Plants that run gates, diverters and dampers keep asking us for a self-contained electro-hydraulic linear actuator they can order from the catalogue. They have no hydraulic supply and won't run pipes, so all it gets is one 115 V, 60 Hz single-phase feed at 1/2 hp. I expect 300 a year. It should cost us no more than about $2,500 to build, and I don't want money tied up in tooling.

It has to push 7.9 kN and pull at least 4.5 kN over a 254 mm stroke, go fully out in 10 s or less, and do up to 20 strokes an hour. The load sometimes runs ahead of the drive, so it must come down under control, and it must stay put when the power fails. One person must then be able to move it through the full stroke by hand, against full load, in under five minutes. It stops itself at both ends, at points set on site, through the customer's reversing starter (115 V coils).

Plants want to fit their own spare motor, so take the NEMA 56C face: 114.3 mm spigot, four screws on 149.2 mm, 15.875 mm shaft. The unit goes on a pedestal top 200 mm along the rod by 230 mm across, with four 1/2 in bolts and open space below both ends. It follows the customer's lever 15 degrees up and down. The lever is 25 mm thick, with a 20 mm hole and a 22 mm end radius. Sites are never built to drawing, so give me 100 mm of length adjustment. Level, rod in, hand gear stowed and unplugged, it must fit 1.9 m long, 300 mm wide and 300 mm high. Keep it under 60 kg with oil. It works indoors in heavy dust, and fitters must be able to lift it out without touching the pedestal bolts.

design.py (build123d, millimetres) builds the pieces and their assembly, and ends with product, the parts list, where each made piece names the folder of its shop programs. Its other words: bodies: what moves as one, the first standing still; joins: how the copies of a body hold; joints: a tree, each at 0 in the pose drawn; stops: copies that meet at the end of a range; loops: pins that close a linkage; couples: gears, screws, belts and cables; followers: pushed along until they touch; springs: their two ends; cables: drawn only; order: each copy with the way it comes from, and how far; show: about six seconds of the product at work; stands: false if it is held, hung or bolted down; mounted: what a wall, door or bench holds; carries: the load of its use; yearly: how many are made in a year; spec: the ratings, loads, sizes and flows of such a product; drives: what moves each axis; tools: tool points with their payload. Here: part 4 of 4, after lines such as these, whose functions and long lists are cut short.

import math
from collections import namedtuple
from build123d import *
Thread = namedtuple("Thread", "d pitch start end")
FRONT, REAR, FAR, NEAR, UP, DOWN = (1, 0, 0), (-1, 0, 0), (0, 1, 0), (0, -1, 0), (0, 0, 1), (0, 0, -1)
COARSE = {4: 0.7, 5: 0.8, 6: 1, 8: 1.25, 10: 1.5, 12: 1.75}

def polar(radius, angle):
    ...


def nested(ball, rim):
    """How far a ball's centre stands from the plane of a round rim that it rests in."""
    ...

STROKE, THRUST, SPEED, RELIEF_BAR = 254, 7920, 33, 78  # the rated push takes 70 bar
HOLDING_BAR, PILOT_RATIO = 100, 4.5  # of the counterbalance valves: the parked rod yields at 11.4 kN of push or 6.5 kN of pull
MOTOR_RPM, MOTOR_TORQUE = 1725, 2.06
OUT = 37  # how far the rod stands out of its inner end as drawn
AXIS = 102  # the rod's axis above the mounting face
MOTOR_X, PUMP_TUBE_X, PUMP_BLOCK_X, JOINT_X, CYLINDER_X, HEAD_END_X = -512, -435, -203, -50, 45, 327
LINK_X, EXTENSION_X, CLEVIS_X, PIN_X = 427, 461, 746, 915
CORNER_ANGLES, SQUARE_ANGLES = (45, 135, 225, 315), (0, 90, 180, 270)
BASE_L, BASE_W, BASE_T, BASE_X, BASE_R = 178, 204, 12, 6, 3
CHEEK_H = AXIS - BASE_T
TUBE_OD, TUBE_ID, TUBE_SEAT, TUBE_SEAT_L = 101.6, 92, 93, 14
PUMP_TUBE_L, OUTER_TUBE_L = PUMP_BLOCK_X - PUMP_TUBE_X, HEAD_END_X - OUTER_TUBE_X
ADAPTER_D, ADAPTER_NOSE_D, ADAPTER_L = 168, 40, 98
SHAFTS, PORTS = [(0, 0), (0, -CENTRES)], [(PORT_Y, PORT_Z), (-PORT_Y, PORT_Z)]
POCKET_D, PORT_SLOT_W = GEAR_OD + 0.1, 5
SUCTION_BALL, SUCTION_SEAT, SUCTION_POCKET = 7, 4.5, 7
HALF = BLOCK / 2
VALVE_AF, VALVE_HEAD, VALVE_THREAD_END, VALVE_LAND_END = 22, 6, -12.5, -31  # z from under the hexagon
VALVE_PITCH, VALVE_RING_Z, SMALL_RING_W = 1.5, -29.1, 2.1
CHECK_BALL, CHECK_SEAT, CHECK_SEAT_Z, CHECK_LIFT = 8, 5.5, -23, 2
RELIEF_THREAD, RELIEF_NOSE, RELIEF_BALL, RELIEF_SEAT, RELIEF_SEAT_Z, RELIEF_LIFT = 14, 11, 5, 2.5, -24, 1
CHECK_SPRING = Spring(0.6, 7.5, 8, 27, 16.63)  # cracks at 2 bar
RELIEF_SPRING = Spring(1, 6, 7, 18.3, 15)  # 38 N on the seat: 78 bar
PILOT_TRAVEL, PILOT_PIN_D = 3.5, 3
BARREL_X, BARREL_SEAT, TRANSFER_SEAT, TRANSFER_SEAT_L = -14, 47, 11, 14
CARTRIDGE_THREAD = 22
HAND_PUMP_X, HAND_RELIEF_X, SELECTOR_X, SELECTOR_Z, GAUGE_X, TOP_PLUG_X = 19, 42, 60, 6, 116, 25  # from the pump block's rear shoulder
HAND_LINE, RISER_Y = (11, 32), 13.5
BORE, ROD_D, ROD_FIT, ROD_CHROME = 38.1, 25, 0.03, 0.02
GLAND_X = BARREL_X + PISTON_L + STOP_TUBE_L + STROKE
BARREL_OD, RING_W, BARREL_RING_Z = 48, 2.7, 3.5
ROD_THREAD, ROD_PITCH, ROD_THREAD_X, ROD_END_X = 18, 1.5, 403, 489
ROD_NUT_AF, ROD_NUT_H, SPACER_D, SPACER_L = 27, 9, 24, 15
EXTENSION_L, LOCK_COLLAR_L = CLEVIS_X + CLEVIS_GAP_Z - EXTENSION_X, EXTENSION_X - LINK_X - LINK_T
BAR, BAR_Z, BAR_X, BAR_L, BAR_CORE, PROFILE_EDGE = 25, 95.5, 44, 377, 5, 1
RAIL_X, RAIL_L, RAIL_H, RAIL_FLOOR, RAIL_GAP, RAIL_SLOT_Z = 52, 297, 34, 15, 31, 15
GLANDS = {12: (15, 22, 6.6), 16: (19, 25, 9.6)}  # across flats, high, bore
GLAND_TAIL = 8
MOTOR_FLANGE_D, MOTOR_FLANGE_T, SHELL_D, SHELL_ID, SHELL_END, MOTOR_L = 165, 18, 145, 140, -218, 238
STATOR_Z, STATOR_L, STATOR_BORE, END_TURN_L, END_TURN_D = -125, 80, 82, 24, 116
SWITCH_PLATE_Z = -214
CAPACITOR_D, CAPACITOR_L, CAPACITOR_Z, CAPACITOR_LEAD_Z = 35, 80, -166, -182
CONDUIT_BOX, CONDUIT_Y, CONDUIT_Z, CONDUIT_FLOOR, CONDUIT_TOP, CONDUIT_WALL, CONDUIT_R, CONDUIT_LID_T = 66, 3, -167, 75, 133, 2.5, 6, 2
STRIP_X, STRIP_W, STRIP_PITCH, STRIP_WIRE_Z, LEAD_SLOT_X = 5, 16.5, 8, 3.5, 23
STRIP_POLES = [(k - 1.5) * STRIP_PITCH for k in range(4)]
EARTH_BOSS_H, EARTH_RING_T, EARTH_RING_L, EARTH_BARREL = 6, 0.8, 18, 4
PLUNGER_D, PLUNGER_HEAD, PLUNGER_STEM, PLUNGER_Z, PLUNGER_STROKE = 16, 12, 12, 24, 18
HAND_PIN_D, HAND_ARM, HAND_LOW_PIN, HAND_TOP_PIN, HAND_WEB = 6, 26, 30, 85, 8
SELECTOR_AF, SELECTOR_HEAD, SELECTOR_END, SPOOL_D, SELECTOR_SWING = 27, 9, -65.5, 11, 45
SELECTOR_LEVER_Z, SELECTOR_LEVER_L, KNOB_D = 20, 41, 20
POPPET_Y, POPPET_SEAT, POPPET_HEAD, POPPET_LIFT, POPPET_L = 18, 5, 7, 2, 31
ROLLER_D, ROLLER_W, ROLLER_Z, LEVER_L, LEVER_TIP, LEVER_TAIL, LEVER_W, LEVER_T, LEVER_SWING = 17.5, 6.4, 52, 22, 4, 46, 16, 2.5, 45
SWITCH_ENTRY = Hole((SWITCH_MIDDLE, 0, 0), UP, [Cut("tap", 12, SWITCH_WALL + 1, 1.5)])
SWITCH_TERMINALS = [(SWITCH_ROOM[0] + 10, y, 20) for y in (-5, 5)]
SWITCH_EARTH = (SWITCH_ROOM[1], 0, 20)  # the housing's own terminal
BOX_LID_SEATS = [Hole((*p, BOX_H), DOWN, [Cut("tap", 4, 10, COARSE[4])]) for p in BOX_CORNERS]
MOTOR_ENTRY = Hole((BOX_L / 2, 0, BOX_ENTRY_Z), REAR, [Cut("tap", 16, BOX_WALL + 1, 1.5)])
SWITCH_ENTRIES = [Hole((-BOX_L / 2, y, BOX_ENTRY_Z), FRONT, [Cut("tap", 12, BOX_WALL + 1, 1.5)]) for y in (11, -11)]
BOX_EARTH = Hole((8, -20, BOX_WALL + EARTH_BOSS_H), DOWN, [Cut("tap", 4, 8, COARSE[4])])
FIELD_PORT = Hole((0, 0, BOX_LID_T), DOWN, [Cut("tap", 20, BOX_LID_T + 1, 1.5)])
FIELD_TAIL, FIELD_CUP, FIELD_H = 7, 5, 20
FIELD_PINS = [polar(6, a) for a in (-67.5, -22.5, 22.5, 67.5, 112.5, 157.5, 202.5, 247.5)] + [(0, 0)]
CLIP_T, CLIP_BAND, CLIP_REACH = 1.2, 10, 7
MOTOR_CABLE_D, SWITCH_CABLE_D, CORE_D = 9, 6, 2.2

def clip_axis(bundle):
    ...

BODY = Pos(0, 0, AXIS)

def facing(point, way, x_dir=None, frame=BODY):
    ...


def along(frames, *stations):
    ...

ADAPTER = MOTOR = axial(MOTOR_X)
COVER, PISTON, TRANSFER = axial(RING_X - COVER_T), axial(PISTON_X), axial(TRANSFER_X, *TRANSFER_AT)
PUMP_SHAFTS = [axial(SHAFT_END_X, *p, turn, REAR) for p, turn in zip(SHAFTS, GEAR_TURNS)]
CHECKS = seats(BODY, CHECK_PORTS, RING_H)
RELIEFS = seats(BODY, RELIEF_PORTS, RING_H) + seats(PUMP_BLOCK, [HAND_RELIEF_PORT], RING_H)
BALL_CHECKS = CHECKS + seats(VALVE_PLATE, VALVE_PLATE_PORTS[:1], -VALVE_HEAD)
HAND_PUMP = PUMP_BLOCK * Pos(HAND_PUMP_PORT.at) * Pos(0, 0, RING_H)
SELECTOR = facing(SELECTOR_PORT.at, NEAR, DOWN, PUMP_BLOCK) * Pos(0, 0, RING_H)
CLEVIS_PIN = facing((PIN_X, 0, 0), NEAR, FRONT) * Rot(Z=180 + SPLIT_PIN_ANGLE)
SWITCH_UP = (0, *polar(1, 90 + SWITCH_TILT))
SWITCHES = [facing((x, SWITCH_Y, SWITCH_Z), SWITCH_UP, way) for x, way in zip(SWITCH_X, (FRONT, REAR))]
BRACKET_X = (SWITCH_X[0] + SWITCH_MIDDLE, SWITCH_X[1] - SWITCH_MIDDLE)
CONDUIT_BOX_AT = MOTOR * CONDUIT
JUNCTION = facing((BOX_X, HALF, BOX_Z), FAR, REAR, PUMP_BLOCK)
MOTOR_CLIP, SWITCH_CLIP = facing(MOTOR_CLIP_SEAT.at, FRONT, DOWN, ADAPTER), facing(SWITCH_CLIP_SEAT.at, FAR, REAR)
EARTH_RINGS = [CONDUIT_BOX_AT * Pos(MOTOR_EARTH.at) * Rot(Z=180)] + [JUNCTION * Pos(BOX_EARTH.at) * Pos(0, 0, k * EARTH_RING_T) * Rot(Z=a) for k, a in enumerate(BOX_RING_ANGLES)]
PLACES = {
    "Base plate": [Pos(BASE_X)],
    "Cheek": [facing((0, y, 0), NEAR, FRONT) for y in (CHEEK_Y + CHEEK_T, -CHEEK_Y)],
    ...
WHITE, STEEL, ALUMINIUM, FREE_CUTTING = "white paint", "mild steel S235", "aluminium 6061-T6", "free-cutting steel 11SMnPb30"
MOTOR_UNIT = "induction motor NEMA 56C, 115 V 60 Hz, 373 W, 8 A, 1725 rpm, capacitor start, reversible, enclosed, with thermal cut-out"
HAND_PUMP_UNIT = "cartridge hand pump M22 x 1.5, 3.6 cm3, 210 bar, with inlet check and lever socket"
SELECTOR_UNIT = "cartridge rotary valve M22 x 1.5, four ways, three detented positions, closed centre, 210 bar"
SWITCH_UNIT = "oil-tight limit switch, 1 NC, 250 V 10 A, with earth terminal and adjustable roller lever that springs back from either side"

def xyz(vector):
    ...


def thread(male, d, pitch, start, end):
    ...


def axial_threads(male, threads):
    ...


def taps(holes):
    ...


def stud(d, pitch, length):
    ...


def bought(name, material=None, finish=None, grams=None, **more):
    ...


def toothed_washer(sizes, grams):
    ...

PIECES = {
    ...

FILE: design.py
    "Rod bush": bought("wrapped composite bush 25 x 28 x 25", "mild steel strip with sintered bronze and PTFE lining", "tin-plated steel", 24),
    "Piston wear band": bought("split guide band 35 x 38 x 9.7, filled PTFE", "PTFE", "brown plastic", 5, flexible=True),
    "Rod seal": bought("U-ring 25 x 31 x 4.5, nitrile rubber, 160 bar", "rubber NBR", "black rubber", 1),
    "Wiper": bought("press-in rod wiper 25 x 33 x 4, nitrile", "rubber NBR", "black rubber", 2),
    "Piston seal": bought("double-acting piston seal 38.1 x 30.6, for a groove 3.2 wide, nitrile, 250 bar", "rubber NBR", "black rubber", 1.3),
    "Piston nut": bought("ISO7040 M12"),
    "Rod nut": bought("thin nut ISO8675 M18 x 1.5", STEEL, "zinc steel", 27, threads=axial_threads(False, [Thread(ROD_THREAD, ROD_PITCH, 0, ROD_NUT_H)])),
    "Thread net": bought("protective net sleeve for 25 to 50 mm, polyethylene, cut from the roll", "HDPE", "#8e2436 plastic", 15, flexible=True),
    "Clevis washer": bought("ISO7089 M20", finish="blackened steel"),
    "Split pin": bought("opened split pin ISO1234 4 x 45, in 20 mm pin, zinc-plated steel", STEEL, "zinc steel", 2.8, set=True),
    "Rail screw": bought("ISO10642 M5x25"),
    "Liner screw": bought("ISO10642 M5x16"),
    "Slot nut": bought("T-slot nut for profile, slot 6, M5, slide-in, steel", STEEL, "zinc steel", 2.6, threads=axial_threads(False, [Thread(5, COARSE[5], 1, -4.2)])),
    "Bar spacer": bought("spacer ring 6.4 x 12 x 3, steel", STEEL, "zinc steel", 1.9),
    "Bar screw": bought("ISO4762 M6x25"),
    "Slot washer": bought("conical lock washer DIN 6796, 5.3 x 11 x 1.2, drawn pressed flat", "spring steel", "blackened steel", 0.7),
    "Slot screw": bought("ISO4762 M5x10"),
    "Wiring screw": bought("ISO4762 M5x10"),
    "Switch body": bought(SWITCH_UNIT, "zinc", "#1f86ad paint", 220, threads=taps([SWITCH_ENTRY])),
    "Switch contacts": bought(SWITCH_UNIT, "bakelite", "black plastic", 8),
    "Switch head": bought(SWITCH_UNIT, "zinc", "black paint", 110),
    "Switch lever": bought(SWITCH_UNIT, "stainless steel 304", "stainless steel", 55),
    "Switch screw": bought("ISO4762 M4x35", finish="blackened steel"),
    "Switch nut": bought("ISO10511 M4"),
    "Hand pump body": bought(HAND_PUMP_UNIT, FREE_CUTTING, "#70727a paint", 340, threads=stud(CARTRIDGE_THREAD, VALVE_PITCH, -VALVE_THREAD_END)),
    "Hand pump seal": bought(HAND_PUMP_UNIT, "rubber NBR", "black rubber", 0.1),
    "Hand pump plunger": bought(HAND_PUMP_UNIT, "steel C45", "chrome", 70),
    "Hand pump link": bought(HAND_PUMP_UNIT, STEEL, "#70727a paint", 58),
    "Hand pump socket": bought(HAND_PUMP_UNIT, STEEL, "zinc steel", 124),
    "Tool clip": bought("nylon P-clip 19 mm, M5", "PA6", "white plastic", 1.2),
    "Selector body": bought(SELECTOR_UNIT, FREE_CUTTING, WHITE, 130, threads=stud(CARTRIDGE_THREAD, VALVE_PITCH, -VALVE_THREAD_END)),
    "Selector seals": bought(SELECTOR_UNIT, "rubber NBR", "black rubber", 0.3),
    "Selector spool": bought(SELECTOR_UNIT, "brass C360", "brass", 210, threads=[thread(True, 6, COARSE[6], (SELECTOR_LEVER_L - KNOB_D / 2, 0, SELECTOR_LEVER_Z), (SELECTOR_LEVER_L, 0, SELECTOR_LEVER_Z))]),
    "Selector knob": bought(SELECTOR_UNIT, "bakelite", "black plastic", 6, threads=axial_threads(False, [Thread(6, COARSE[6], -KNOB_D / 2, 0)])),
    "Junction box": bought("die-cast junction box 115 x 64 x 42, IP65", "aluminium A380", WHITE, 185, threads=taps([MOTOR_ENTRY, BOX_EARTH, *SWITCH_ENTRIES, *BOX_LID_SEATS])),
    "Junction lid": bought("lid of the junction box, with gasket", "aluminium A380", WHITE, 75, threads=taps([FIELD_PORT])),
    "Field socket": bought("keyed panel connector M23, 8 pins and earth, 250 V 15 A, IP67", "brass C360", "nickel", 50, threads=stud(20, 1.5, FIELD_TAIL)),
    "Lid screw": bought("ISO7380 M4x10", finish=WHITE),
    "Earth ring": bought("crimp ring terminal M4, 0.5-1.5 mm2", "copper, tinned", "tin", 0.8),
    "Earth washer": toothed_washer("4.3 x 8 x 0.5", 0.14),
    "Earth screw": bought("ISO7380 M4x10"),
    "Motor cable gland": bought("GLAND M16", finish="light grey plastic"),
    "Switch cable gland": bought("GLAND M12", finish="light grey plastic"),
    "Motor cable clip": bought("nylon P-clip 9 mm, M5", "PA6", "white plastic", 1),
    "Switch cable clip": bought("nylon P-clip 12 mm, M5", "PA6", "white plastic", 1),
}

# ---------------------------------------------------------------- links, joints and order


def all_of(*names):
    return [f"{name}-{k + 1}" for name in names for k in range(len(PLACES[name]))]


def some(name, *numbers):
    return [f"{name}-{k}" for k in numbers]


def place_of(copy):
    name, _, number = copy.rpartition("-")
    return PLACES[name][int(number) - 1]


def joint(name, kind, moves, frame, on="body", **more):
    return {"name": name, "type": kind, "on": on, "moves": moves, "at": xyz(frame.position), "axis": xyz(frame.z_axis.direction), **more}


def trunnion_swing(edge):
    """The tilt at which the body's underside meets an edge of the base plate."""
    return round(math.degrees(math.acos(HALF / math.hypot(edge, CHEEK_H)) - math.atan2(edge, CHEEK_H)), 1)


def put(names, way, travel, **more):
    return [{"put": [names] if isinstance(names, str) else names, "from": xyz(way), "travel": travel, **more}]


def put_in(names, travel):
    """Copies that come in along their own axis; those that come the same way share a step."""
    ways = {}
    for copy in names:
        ways.setdefault(tuple(xyz(place_of(copy).z_axis.direction)), []).append(copy)
    return [step for way, alike in ways.items() for step in put(alike, way, travel)]


def put_beside(names, travel):
    """Copies that come in toward the tube from the side, and then along their own axis."""
    ways = [(place.z_axis.direction, Vector(0, place.position.Y, place.position.Z - AXIS).normalized()) for place in map(place_of, names)]
    return [{"put": [copy], "path": [xyz(travel * way), xyz(ADAPTER_D / 2 * side)]} for copy, (way, side) in zip(names, ways)]


def first(names):
    return [{"put": [names] if isinstance(names, str) else names}]


def sprung(*names):
    """Seals and split bands, which are stretched or folded into their grooves."""
    return [{"put": list(names), "in_place": "opened"}]


def group(name, way, travel, *steps):
    return [{"group": name, "steps": [step for run in steps for step in run]}, *put("@" + name, way, travel)]


def plug_in(plug, ring):
    return put_in(some("Copper ring 10", ring), 5) + put_in([plug], 15)


def ball_check(k):
    way = BALL_CHECKS[k - 1].z_axis.direction
    return put(f"Check seat-{k}", way, 40) + put(f"Check ball-{k}", way, 40) + put(f"Check spring-{k}", way, 30) + plug_in(f"Socket plug-{k}", k)


def check_valve(k):
    way = CHECKS[k - 1].z_axis.direction
    return group(f"check valve {k}", way, 45, first(f"Check body-{k}"), put(f"Copper ring 16-{k}", -way, 45), sprung(f"Check O-ring-{k}"), ball_check(k))


def relief_valve(k):
    way = RELIEFS[k - 1].z_axis.direction
    parts = [f"Relief {part}-{k}" for part in ("seat", "ball", "spring", "adjuster")] + [f"Copper ring 8-{2 * k - 1}", f"Relief lock nut-{k}", f"Copper ring 8-{2 * k}", f"Relief cap nut-{k}"]
    return group(f"relief valve {k}", way, 40, first(f"Relief body-{k}"), put(f"Copper ring 14-{k}", -way, 40), sprung(f"Small O-ring-{k}"), *[put(part, way, 40) for part in parts])


def limit_switch(k):
    return group(f"limit switch {k}", SWITCH_UP, 40, first([f"Switch {part}-{k}" for part in ("body", "contacts", "head", "lever")]), put_in(some("Switch cable gland", k), 12))


MOTOR_PARTS = all_of(*[name for name, piece in PIECES.items() if piece.get("bought") == MOTOR_UNIT])
DRIVE_KEY_WAY, IDLER_KEY_WAY = (shaft.x_axis.direction for shaft in PUMP_SHAFTS)
VALVE_BLOCK_STEPS = [
    first("Valve block-1"), put_in(some("Gallery plug", *range(1, 8)), 12), put("Pilot piston-1", NEAR, 90),
    check_valve(1), check_valve(2), relief_valve(1), relief_valve(2),
    plug_in("Hexagon plug-1", 7), plug_in("Gauge coupling-1", 8), plug_in("Breather-1", 9), put(all_of("Block dowel"), REAR, 12),
    put(some("Face O-ring", *range(11, 16)), DOWN, 5), put(all_of("Holding valve body", "Holding valve poppet"), DOWN, 10), put(all_of("Holding valve screw"), DOWN, 35),
    put_in(all_of("Trunnion collar"), 35), put_in(all_of("Trunnion screw"), 40),
]
PUMP_BLOCK_STEPS = [
    first("Pump block-1"), put_in(some("Gallery plug", *range(8, 15)), 12), put_in(some("Face O-ring", *range(1, 11)), 5), relief_valve(3),
    group("valve plate", UP, 10, first("Valve plate-1"), put_in(some("Gallery plug", 15, 16), 12), ball_check(3), plug_in("Socket plug-4", 4)),
    put(all_of("Valve plate screw"), UP, 35),
]
CYLINDER_STEPS = [
    sprung("Tube O-ring-3"),
    group("barrel", FRONT, 75, first("Barrel-1"), sprung(*all_of("Barrel O-ring"))),
    group("transfer tube", FRONT, 20, first("Transfer tube-1"), sprung(*some("Small O-ring", 4, 5))),
    group("piston and rod", FRONT, 295, first("Piston-1"), sprung("Piston seal-1", "Piston wear band-1"), group("rod", FRONT, 70, first("Piston rod-1"), sprung("Piston O-ring-1")), put("Piston nut-1", REAR, 20)),
    group("outer tube", FRONT, 560, first("Outer tube-1"), *[put(f"Lug-{k}", (0, *polar(1, a)), 10) for k, a in enumerate(CORNER_ANGLES, 9)], put(all_of("Saddle"), UP, 20), put("Cylinder head-1", FRONT, 50),
          put(some("Lug washer", *range(9, 13)), FRONT, 5), put(all_of("Cylinder screw"), FRONT, 165)),
    group("gland", FRONT, 210, first("Gland-1"), put("Rod bush-1", FRONT, 35), sprung("Gland O-ring-1", "Rod seal-1"), put("Wiper-1", FRONT, 8)),
]
PUMP_STEPS = [
    first("Drive shaft-1"), put("Suction screen-1", FRONT, 45),
    group("pump cover", FRONT, 45, first("Pump cover-1"), put(some("Pump bush", 1, 2), FRONT, 15), put(all_of("Pump dowel"), FRONT, 15)),
    put("Idler shaft-1", FRONT, 20), put(all_of("Suction ball"), FRONT, 12), put("Pump key-1", DRIVE_KEY_WAY, 4), put("Pump key-2", IDLER_KEY_WAY, 4),
    put("Pump gear-1", FRONT, 25), put("Pump gear-2", FRONT, 25), put("Gear ring-1", FRONT, 25),
    group("port plate", FRONT, 20, first("Port plate-1"), put(some("Pump bush", 3, 4), REAR, 15)),
]
DRIVE_STEPS = [
    group("pump", REAR, 10, *PUMP_STEPS), put(all_of("Pump screw"), REAR, 60), sprung("Tube O-ring-2"),
    group("pump tube", REAR, 270, first("Pump tube-1"), *[put(f"Lug-{k}", (0, *polar(1, a)), 10) for k, a in enumerate(SQUARE_ANGLES + CORNER_ANGLES, 1)], put_in(all_of("Port boss", "Eye boss"), 30)),
    put_beside(some("Lug washer", *range(1, 9)), 3), put(all_of("Pump tube screw"), REAR, 95),
    group("adapter", REAR, 50, first("Motor adapter-1"), sprung("Tube O-ring-1"), put("Shaft seal-1", FRONT, 10)), put_beside(all_of("Adapter screw"), 72),
    put(all_of("Bearing outer ring", "Bearing inner ring"), REAR, 90), put("Circlip-1", REAR, 85), put("Hub spacer-1", REAR, 85),
    put("Pump key-3", DRIVE_KEY_WAY, 4), put("Pump hub-1", REAR, 80), put("Hub screw-1", DRIVE_KEY_WAY, 85), put("Spider-1", REAR, 60),
    group("motor", REAR, 60, first(MOTOR_PARTS), put("Motor key-1", DRIVE_KEY_WAY, 6), put("Motor hub-1", FRONT, 35), put("Hub screw-2", DRIVE_KEY_WAY, 15)),
    put_beside(all_of("Motor screw"), 95), plug_in("Socket plug-5", 5), plug_in("Socket plug-6", 6), put("Eye bolt-1", UP, 20),
    put_in(all_of("Copper ring 22"), 5), put(all_of("Hand pump body", "Hand pump seal", "Hand pump plunger", "Hand pump link", "Hand pump socket"), UP, 40),
    put(all_of("Selector body", "Selector seals", "Selector spool", "Selector knob"), NEAR, 70),
]
SWITCH_GEAR_STEPS = [
    group("guide rail", UP, 10, first("Guide rail-1"), *[put(f"Slot nut-{k}", FRONT, RAIL_L) for k in range(5, 9)], put(all_of("Switch bracket"), FAR, 5), put(some("Slot washer", 3, 4, 5, 6), FAR, 5), put(some("Slot screw", 5, 6, 7, 8), FAR, 12)),
    put(all_of("Rail screw"), UP, 45), put("Guide liner-1", UP, 25), put(all_of("Liner screw"), UP, 35), put("Rod nut-1", FRONT, 90), put("Rod spacer-1", FRONT, 80),
    group("follower", FRONT, BAR_L, first("Follower bar-1"), *[put(f"Slot nut-{k}", FRONT, BAR_L) for k in range(1, 5)], put("Bar spacer-1", FRONT, 5), put(all_of("Dog", "Bar clip"), UP, 30), put(some("Slot washer", 1, 2), UP, 5), put(some("Slot screw", 1, 2, 3, 4), UP, 20)),
    limit_switch(1), limit_switch(2), put_in(all_of("Switch screw"), 45), put_in(all_of("Switch nut"), 8),
    put("Link plate-1", FRONT, 70), put("Bar screw-1", FRONT, 30), put("Lock collar-1", FRONT, 60), put("Extension-1", FRONT, 35),
    put("Thread net-1", FRONT, EXTENSION_L), put("Clevis nut-1", FRONT, 45), put("Clevis-1", FRONT, 40),
    put("Clevis pin-1", NEAR, 60), put_in(all_of("Clevis washer"), 15), put_in(all_of("Split pin"), 50),
]
WIRING_STEPS = [
    put("Junction box-1", FAR, 10), put(some("Wiring screw", 1, 2), FAR, 55), put_in(all_of("Motor cable gland") + some("Switch cable gland", 3, 4), 12),
    put_in(some("Earth ring", 1, 2), 65), *[put(f"Earth ring-{k}", FAR, 45) for k in (3, 4, 5)], put_in(all_of("Earth washer"), 65), put_in(all_of("Earth screw"), 65), put("Conduit lid-1", NEAR, 5),
    group("junction lid", FAR, 15, first("Junction lid-1"), put("Field socket-1", FAR, 15)), put_in(all_of("Lid screw"), 15),
    put(all_of("Motor cable clip", "Switch cable clip"), FAR, 5), put(some("Wiring screw", 3, 4), FAR, 15),
    put(all_of("Standoff"), FAR, 5), put("Slotted plate-1", FAR, 5), put(all_of("Plate screw"), FAR, 45),
    put(all_of("Tool clip"), NEAR, 5), put(some("Wiring screw", 5, 6), NEAR, 15), [{"put": ["Hand bar-1"], "path": [[-140, 0, 0], [0, -80, 0]]}],
]
ORDER = [
    *first("Base plate-1"), *put(all_of("Cheek"), UP, 10), *put_in(all_of("Trunnion bush"), 20),
    *group("actuator", UP, 120, *VALVE_BLOCK_STEPS, group("pump block", REAR, 15, *PUMP_BLOCK_STEPS), *CYLINDER_STEPS, *DRIVE_STEPS, *SWITCH_GEAR_STEPS, *WIRING_STEPS),
    *put_in(all_of("Trunnion pin"), 50), *put(all_of("Collar screw"), UP, 18),
]

LINKS = {
    "bracket": all_of("Base plate", "Cheek", "Trunnion bush"),
    "rod": all_of("Piston", "Piston wear band", "Piston seal", "Piston O-ring", "Piston nut", "Piston rod", "Rod nut", "Rod spacer", "Link plate", "Lock collar", "Extension", "Thread net", "Clevis nut", "Clevis", "Follower bar", "Dog", "Bar clip", "Bar spacer", "Bar screw")
    + some("Slot nut", 1, 2, 3, 4) + some("Slot screw", 1, 2, 3, 4) + some("Slot washer", 1, 2),
    "pin": all_of("Clevis pin", "Clevis washer", "Split pin"),
    "rotor": all_of("Motor rotor", "Motor key", "Motor hub", "Spider", "Pump hub", "Hub spacer", "Hub screw", "Bearing inner ring", "Drive shaft") + ["Pump gear-1", "Pump key-1", "Pump key-3"],
    "idler": ["Idler shaft-1", "Pump gear-2", "Pump key-2"],
    "pilot": ["Pilot piston-1"],
    "plunger": ["Hand pump plunger-1"],
    "pump link": ["Hand pump link-1"],
    "pump lever": ["Hand pump socket-1"],
    "selector": ["Selector spool-1", "Selector knob-1"],
    **{copy.lower().replace("-", " "): [copy] for copy in all_of("Check ball", "Relief ball", "Suction ball", "Holding valve poppet", "Switch lever")},
}
LINKS["body"] = [copy for copy in all_of(*PLACES) if not any(copy in link for link in LINKS.values())]
SUCTION_LIFT = round(SUCTION_POCKET - nested(SUCTION_BALL, SUCTION_SEAT) - nested(SUCTION_BALL, PORT_SLOT_W), 2)
TILT = [-trunnion_swing(BASE_L / 2 + BASE_X), trunnion_swing(BASE_L / 2 - BASE_X)]
TURNS_A_MM, PULL = MOTOR_RPM / 60 / SPEED, 1 - (ROD_D / BORE) ** 2
HAND_STEP = round(PLUNGER_STROKE * (PLUNGER_D / BORE) ** 2 / PULL, 1)
STALL = round(RELIEF_BAR / 10 * math.pi * BORE**2 / 4)
PUMP_A, PUMP_B = ((PUMP_BLOCK_X, *p) for p in PORTS)
BLIND_END, ROD_END, TANK = (BARREL_X + 8, 0, 0), (GLAND_X - 20, 0, (BORE + ROD_D) / 4), (OUTER_TUBE_L / 2, 0, -(TUBE_ID + BARREL_OD) / 4)
HAND_OUTLET = (PUMP_BLOCK_X + SELECTOR_X, RISER_Y, HALF - 10)
BLIND_OPEN, ROD_OPEN = {"blind end holding": POPPET_LIFT}, {"rod end holding": POPPET_LIFT}
HOLDING_OPEN = {**BLIND_OPEN, **ROD_OPEN}
HOLDING_SHUT = dict.fromkeys(HOLDING_OPEN, 0)


def oil(source, goal, valve, opened, bore, others=None, bar=RELIEF_BAR):
    """A way that one valve opens and shuts, while the others on it stand open."""
    ends = [xyz((BODY * Pos(point)).position) for point in (source, goal)]
    return {"of": "hydraulic oil", "bar": bar, "in": ends[0], "out": ends[1], "open": {**(others or {}), valve: opened}, "shut": {**(others or {}), valve: 0}, "bore": bore}


def hand_pin(x, z):
    return facing((x, 0, z), NEAR, frame=HAND_PUMP)


def valve_spring(copy, ball, length):
    ends = [xyz(place.position) for place in along([place_of(copy)], 0, length)]
    return {"copy": copy, "from": [ball, ends[0]], "to": ["body", ends[1]]}


# ---------------------------------------------------------------- cables


def via(frame, point, way):
    place = facing(point, way, frame=frame)
    return ["body", xyz(place.position), xyz(place.z_axis.direction)]


def cable(d, colour, *through):
    return {"d": d, "finish": f"{colour} plastic", "through": list(through)}


def through_gland(copy, inward):
    """Both ends of a gland, in the cable's direction."""
    ends = (-GLAND_TAIL, GLANDS[16 if copy.startswith("Motor") else 12][1])
    return [via(place_of(copy), (0, 0, z), DOWN if inward else UP) for z in (ends[::-1] if inward else ends)]


def through_clip(frame, bundle, way, aside=0):
    _, y, z = clip_axis(bundle)
    return [via(frame, (s * way[0] * CLIP_BAND / 2, y + aside, z), way) for s in (-1, 1)]


def core(colour, gland, aside, *ends):
    """One core, from where its cable ends inside a gland."""
    return cable(CORE_D, colour, via(place_of(gland), (*aside, -GLAND_TAIL), DOWN), *ends)


def field_pin(k):
    return via(PLACES["Field socket"][0], (*FIELD_PINS[k], -FIELD_TAIL - FIELD_CUP), UP)


def earth_ring(k):
    return via(EARTH_RINGS[k], (EARTH_RING_L - 1, 0, EARTH_BARREL / 2), REAR)


def switch_cable(k):
    x, aside = BRACKET_X[k], (1 - 2 * k) * (SWITCH_CABLE_D / 2 + 0.05)
    run = [via(BODY, (-18, 67, -33 + aside), FRONT), *through_clip(SWITCH_CLIP, 2 * SWITCH_CABLE_D + 0.5, REAR, aside), via(BODY, (x - 45, 64, -33 + aside), FRONT), via(BODY, (x, 84, 18), UP)]
    return cable(SWITCH_CABLE_D, "grey", *through_gland(f"Switch cable gland-{k + 3}", False), *run, *through_gland(f"Switch cable gland-{k + 1}", True))


MOTOR_CORES = ("black", "white", "red", "blue")
CORE_SPOTS = [polar(2.6, a) for a in range(0, 360, 72)]
CAPACITOR_Y = (SHELL_D + CAPACITOR_D) / 2
CABLES = [
    cable(MOTOR_CABLE_D, "grey", *through_gland("Motor cable gland-2", False), via(BODY, (-370, 84, -14), REAR), *through_clip(MOTOR_CLIP, MOTOR_CABLE_D + 0.2, FRONT),
          via(BODY, (-590, 80, -30), REAR), via(BODY, (-660, 56, -62), (-5, -5, -4)), via(BODY, (-691, 0, -82), NEAR), via(BODY, (-691, -62, -85), NEAR), *through_gland("Motor cable gland-1", True)),
    switch_cable(0),
    switch_cable(1),
    *[core(colour, "Motor cable gland-2", spot, field_pin(k)) for k, (colour, spot) in enumerate(zip(MOTOR_CORES, CORE_SPOTS))],
    *[core(colour, "Motor cable gland-1", spot, via(CONDUIT_BOX_AT, (STRIP_X - STRIP_W / 2, y, STRIP_WIRE_Z), FRONT)) for colour, spot, y in zip(MOTOR_CORES, CORE_SPOTS, STRIP_POLES)],
    *[cable(CORE_D, colour, via(CONDUIT_BOX_AT, (STRIP_X + STRIP_W / 2, y, STRIP_WIRE_Z), FRONT), via(CONDUIT_BOX_AT, (LEAD_SLOT_X, y, -6.5), DOWN), via(CONDUIT_BOX_AT, (LEAD_SLOT_X, y, nested(END_TURN_D, 2 * (y + CONDUIT_Y)) - CONDUIT_FLOOR), DOWN))
      for colour, y in zip(MOTOR_CORES, STRIP_POLES)],
    *[cable(CORE_D, "yellow", via(MOTOR, (x, CAPACITOR_Y, CAPACITOR_Z), DOWN), via(MOTOR, (x, SHELL_D / 2, CAPACITOR_LEAD_Z), NEAR), via(MOTOR, (x, y, z), way))
      for x, y, z, way in ((-3, 50, STATOR_Z - END_TURN_L, UP), (3, 42, SWITCH_PLATE_Z + 3, DOWN))],
    core("green-yellow", "Motor cable gland-1", CORE_SPOTS[4], earth_ring(0)),
    core("green-yellow", "Motor cable gland-2", CORE_SPOTS[4], earth_ring(2)),
    cable(CORE_D, "green-yellow", via(PLACES["Field socket"][0], (0, 0, -FIELD_TAIL - FIELD_CUP), DOWN), via(JUNCTION, (-20, -9, 20), NEAR), earth_ring(1)),
    *[core("green-yellow", f"Switch cable gland-{k + 3}", (2, 0), earth_ring(3 + k)) for k in (0, 1)],
    *[core("green-yellow", f"Switch cable gland-{k + 1}", (2, 0), via(SWITCHES[k], SWITCH_EARTH, FRONT)) for k in (0, 1)],
    *[core(colour, f"Switch cable gland-{k + 3}", (0, y / 4), field_pin(4 + 2 * k + n)) for k in (0, 1) for n, (colour, y) in enumerate((("brown", -5), ("black", 5)))],
    *[core(colour, f"Switch cable gland-{k + 1}", (0, p[1] / 4), via(SWITCHES[k], p, REAR)) for k in (0, 1) for colour, p in zip(("brown", "black"), SWITCH_TERMINALS)],
]

product = {
    "name": "Self-contained electro-hydraulic linear actuator",
    "yearly": 300,
    "pieces": PIECES,
    "bodies": LINKS,

    # The gland, the rod end's threads and all screws without a lock washer or lock nut get thread-locker, taper plugs get sealant
    "joins": [
        *[[copy, "Base plate-1", "weld"] for copy in all_of("Cheek")],
        *[[copy, "Pump tube-1", "weld"] for copy in some("Lug", *range(1, 9)) + all_of("Port boss", "Eye boss")],
        *[[copy, "Outer tube-1", "weld"] for copy in some("Lug", *range(9, 13)) + all_of("Saddle", "Cylinder head")],
        *[[f"Trunnion bush-{k}", f"Cheek-{k}", "press"] for k in (1, 2)],
        *[[copy, "Valve block-1", "press"] for copy in all_of("Block dowel")],
        *[[seat, body, "press"] for seat, body in zip(all_of("Check seat", "Relief seat"), all_of("Check body", "Valve plate", "Relief body"))],
        *[[copy, "Pump cover-1", "press"] for copy in some("Pump bush", 1, 2) + all_of("Pump dowel")],
        *[[copy, "Port plate-1", "press"] for copy in some("Pump bush", 3, 4)],
        *[[copy, "Gland-1", "press"] for copy in all_of("Rod bush", "Wiper")],
        ["Shaft seal-1", "Motor adapter-1", "press"],
        ["Thread net-1", "Extension-1", "press"],  # it grips by its own stretch
        *[["Hand bar-1", copy, "press"] for copy in all_of("Tool clip")],  # pushed in lengthwise, and pulled out by hand
    ],
    "joints": [
        joint("trunnion", "hinge", "body", facing((0, 0, 0), NEAR), "bracket", range=TILT, holds_by="load"),
        joint("stroke", "slide", "rod", PISTON, range=[-OUT, STROKE - OUT]),
        joint("clevis pin", "hinge", "pin", CLEVIS_PIN, "rod", holds_by="load"),
        joint("motor", "hinge", "rotor", PUMP_SHAFTS[0]),
        joint("idler", "hinge", "idler", PUMP_SHAFTS[1]),
        joint("pilot", "slide", "pilot", PLACES["Pilot piston"][0], range=[-PILOT_TRAVEL, PILOT_TRAVEL], holds_by="load"),
        *[joint(name, "slide", f"check ball {k + 1}", PLACES["Check ball"][k], range=[0, CHECK_LIFT], holds_by="load") for k, name in enumerate(("blind end check", "rod end check", "delivery check"))],
        *[joint(name, "slide", f"relief ball {k + 1}", PLACES["Relief ball"][k], range=[0, RELIEF_LIFT], holds_by="load") for k, name in enumerate(("extend relief", "retract relief", "hand relief"))],
        *[joint(name, "slide", f"holding valve poppet {k + 1}", PLACES["Holding valve poppet"][k], range=[0, POPPET_LIFT], holds_by="load") for k, name in enumerate(HOLDING_OPEN)],
        *[joint(f"suction {side}", "slide", f"suction ball {k + 1}", PLACES["Suction ball"][k], range=[0, SUCTION_LIFT], holds_by="load") for k, side in enumerate("AB")],
        joint("hand pump", "slide", "plunger", HAND_PUMP, range=[0, PLUNGER_STROKE], holds_by="hand"),
        joint("pump link", "hinge", "pump link", hand_pin(-HAND_ARM, HAND_LOW_PIN)),
        joint("pump lever", "hinge", "pump lever", hand_pin(0, HAND_TOP_PIN), "plunger"),
        joint("selector", "hinge", "selector", SELECTOR, range=[-SELECTOR_SWING, SELECTOR_SWING], holds_by=["Selector spool-1", "Selector body-1"]),
        joint("rear switch", "hinge", "switch lever 1", SWITCHES[0] * Rot(X=180), range=[0, LEVER_SWING]),
        joint("front switch", "hinge", "switch lever 2", SWITCHES[1], range=[0, LEVER_SWING]),
    ],
    "stops": [
        {"joint": "trunnion", "at": TILT[0], "between": ["Outer tube-1", "Base plate-1"]},
        {"joint": "trunnion", "at": TILT[1], "between": ["Pump block-1", "Base plate-1"]},
        {"joint": "stroke", "at": -OUT, "between": ["Piston-1", "Valve block-1"]},
        {"joint": "stroke", "at": STROKE - OUT, "between": ["Piston-1", "Gland-1"]},
        {"joint": "pilot", "at": -PILOT_TRAVEL, "between": ["Pilot piston-1", "Check body-1"]},
        {"joint": "pilot", "at": PILOT_TRAVEL, "between": ["Pilot piston-1", "Check body-2"]},
    ],
    "loops": [{"between": ["pump link", "pump lever"], "at": xyz(hand_pin(-HAND_ARM, HAND_TOP_PIN).position), "axis": NEAR}],
    "couples": [{"follows": "idler", "drive": "motor", "ratio": -1, "between": ["Pump gear-2", "Pump gear-1"]}],
    "followers": [
        {"joint": "blind end check", "between": ["Check ball-1", "Pilot piston-1"], "toward": -1},
        {"joint": "rod end check", "between": ["Check ball-2", "Pilot piston-1"], "toward": -1},
        {"joint": "rear switch", "between": ["Switch lever-1", "Dog-1"], "toward": -1},
        {"joint": "front switch", "between": ["Switch lever-2", "Dog-1"], "toward": -1},
    ],
    "springs": [
        *[valve_spring(f"Check spring-{k}", f"check ball {k}", CHECK_SPRING.fitted) for k in (1, 2, 3)],
        *[valve_spring(f"Relief spring-{k}", f"relief ball {k}", RELIEF_SPRING.fitted) for k in (1, 2, 3)],
    ],
    # The motor is the only source of power; 2 l of ISO VG 32 oil, which is not drawn, ties the stroke to it
    "drives": [
        {"joint": "motor", "by": ["Motor stator-1", "Motor rotor-1"], "rated": MOTOR_TORQUE, "peak": 2.5 * MOTOR_TORQUE, "speed": MOTOR_RPM * 6},
        {"joint": "stroke", "by": ["Barrel-1", "Piston-1"], "rated": THRUST, "peak": STALL, "speed": SPEED},
    ],
    "tools": [{"on": "Clevis-1", "at": [PIN_X, 0, AXIS], "payload_kg": round(THRUST / 9.81)}],  # the push along the rod; it pulls 0.57 of that, and its guides bear only the unit's own weight
    # One rail: 115 V, 60 Hz, 8 A running and 40 A for a moment at the start, from the user's reversing starter, by the field socket.
    # The starter holds the fuse, the overload relay, the stop button and two interlocked contactors; the stop button drops both.
    # Motor, main winding: pins 1 and 2; start winding, with its capacitor and centrifugal switch: pins 3 and 4, which the starter swaps
    # to reverse. Both by the 5 x 1.5 mm2 motor cable, whose fifth core earths the motor's frame.
    # Rear limit switch: pins 5 and 6, in series with the retract contactor's coil, 115 V 0.1 A, by its 3 x 0.75 mm2 cable.
    # Front limit switch: pins 7 and 8, likewise with the extend contactor's coil. The third core of each earths its switch.
    # The middle pin earths the junction box, and by its screws the blocks.
    "cables": CABLES,
    "order": ORDER,
    "show": [
        {"move": {"pilot": -PILOT_TRAVEL, **HOLDING_OPEN}, "seconds": 0.1},
        {"move": {"stroke": -OUT, "motor": round(-360 * TURNS_A_MM * PULL * OUT), "trunnion": 1}, "seconds": 0.8, "steady": True},
        {"move": {"pilot": PILOT_TRAVEL, "suction B": SUCTION_LIFT}, "seconds": 0.2},
        {"move": {"stroke": STROKE - OUT, "motor": round(360 * TURNS_A_MM * (STROKE - PULL * OUT)), "trunnion": -3, "clevis pin": 40}, "seconds": 4, "steady": True},
        {"move": {"pilot": 0, "suction B": 0, **HOLDING_SHUT, "selector": -SELECTOR_SWING}, "seconds": 0.4},
        {"move": {"hand pump": PLUNGER_STROKE}, "seconds": 0.4},
        {"move": {"hand pump": 0, **HOLDING_OPEN, "stroke": STROKE - OUT - HAND_STEP}, "seconds": 0.4},
        {"move": HOLDING_SHUT, "seconds": 0.1},
    ],
    "carries": [{"on": ["Clevis pin-1"], "newtons": THRUST, "way": REAR}],
    "stands": False,
    "mounted": ["Base plate-1"],
    "spec": {
        "grams": 51000,
        "size": [1695, 254, 272],
        "volts": 115,
        "watts": 373,
        "work": [{"drive": "stroke", "by": "fluid", "out": "stroke", "travel": STROKE, "newtons": THRUST, "rated": STALL}],
        "loads": [
            {"on": "Clevis pin-1", "newtons": round(STALL * PULL), "way": FRONT},
            {"joint": "motor", "newton_metres": MOTOR_TORQUE},
            *[{"in": copy, "bar": HOLDING_BAR} for copy in all_of("Barrel", "Transfer tube")],
        ],
        "flows": [
            oil(PUMP_A, BLIND_END, "blind end check", CHECK_LIFT, 3, BLIND_OPEN),
            oil(PUMP_B, ROD_END, "rod end check", CHECK_LIFT, 3, ROD_OPEN),
            oil(BLIND_END, TANK, "blind end holding", POPPET_LIFT, 2, {"pilot": -PILOT_TRAVEL}),  # lowering by motor
            oil(BLIND_END, TANK, "blind end holding", POPPET_LIFT, 2, {"selector": -SELECTOR_SWING}),  # and by hand
            oil(BLIND_END, TANK, "extend relief", RELIEF_LIFT, 1, BLIND_OPEN, HOLDING_BAR),  # heat or overload
            oil(ROD_END, TANK, "retract relief", RELIEF_LIFT, 1, ROD_OPEN, HOLDING_BAR),
            oil(HAND_OUTLET, ROD_END, "selector", -SELECTOR_SWING, 2, {"delivery check": CHECK_LIFT, **ROD_OPEN}),
        ],
    },
}
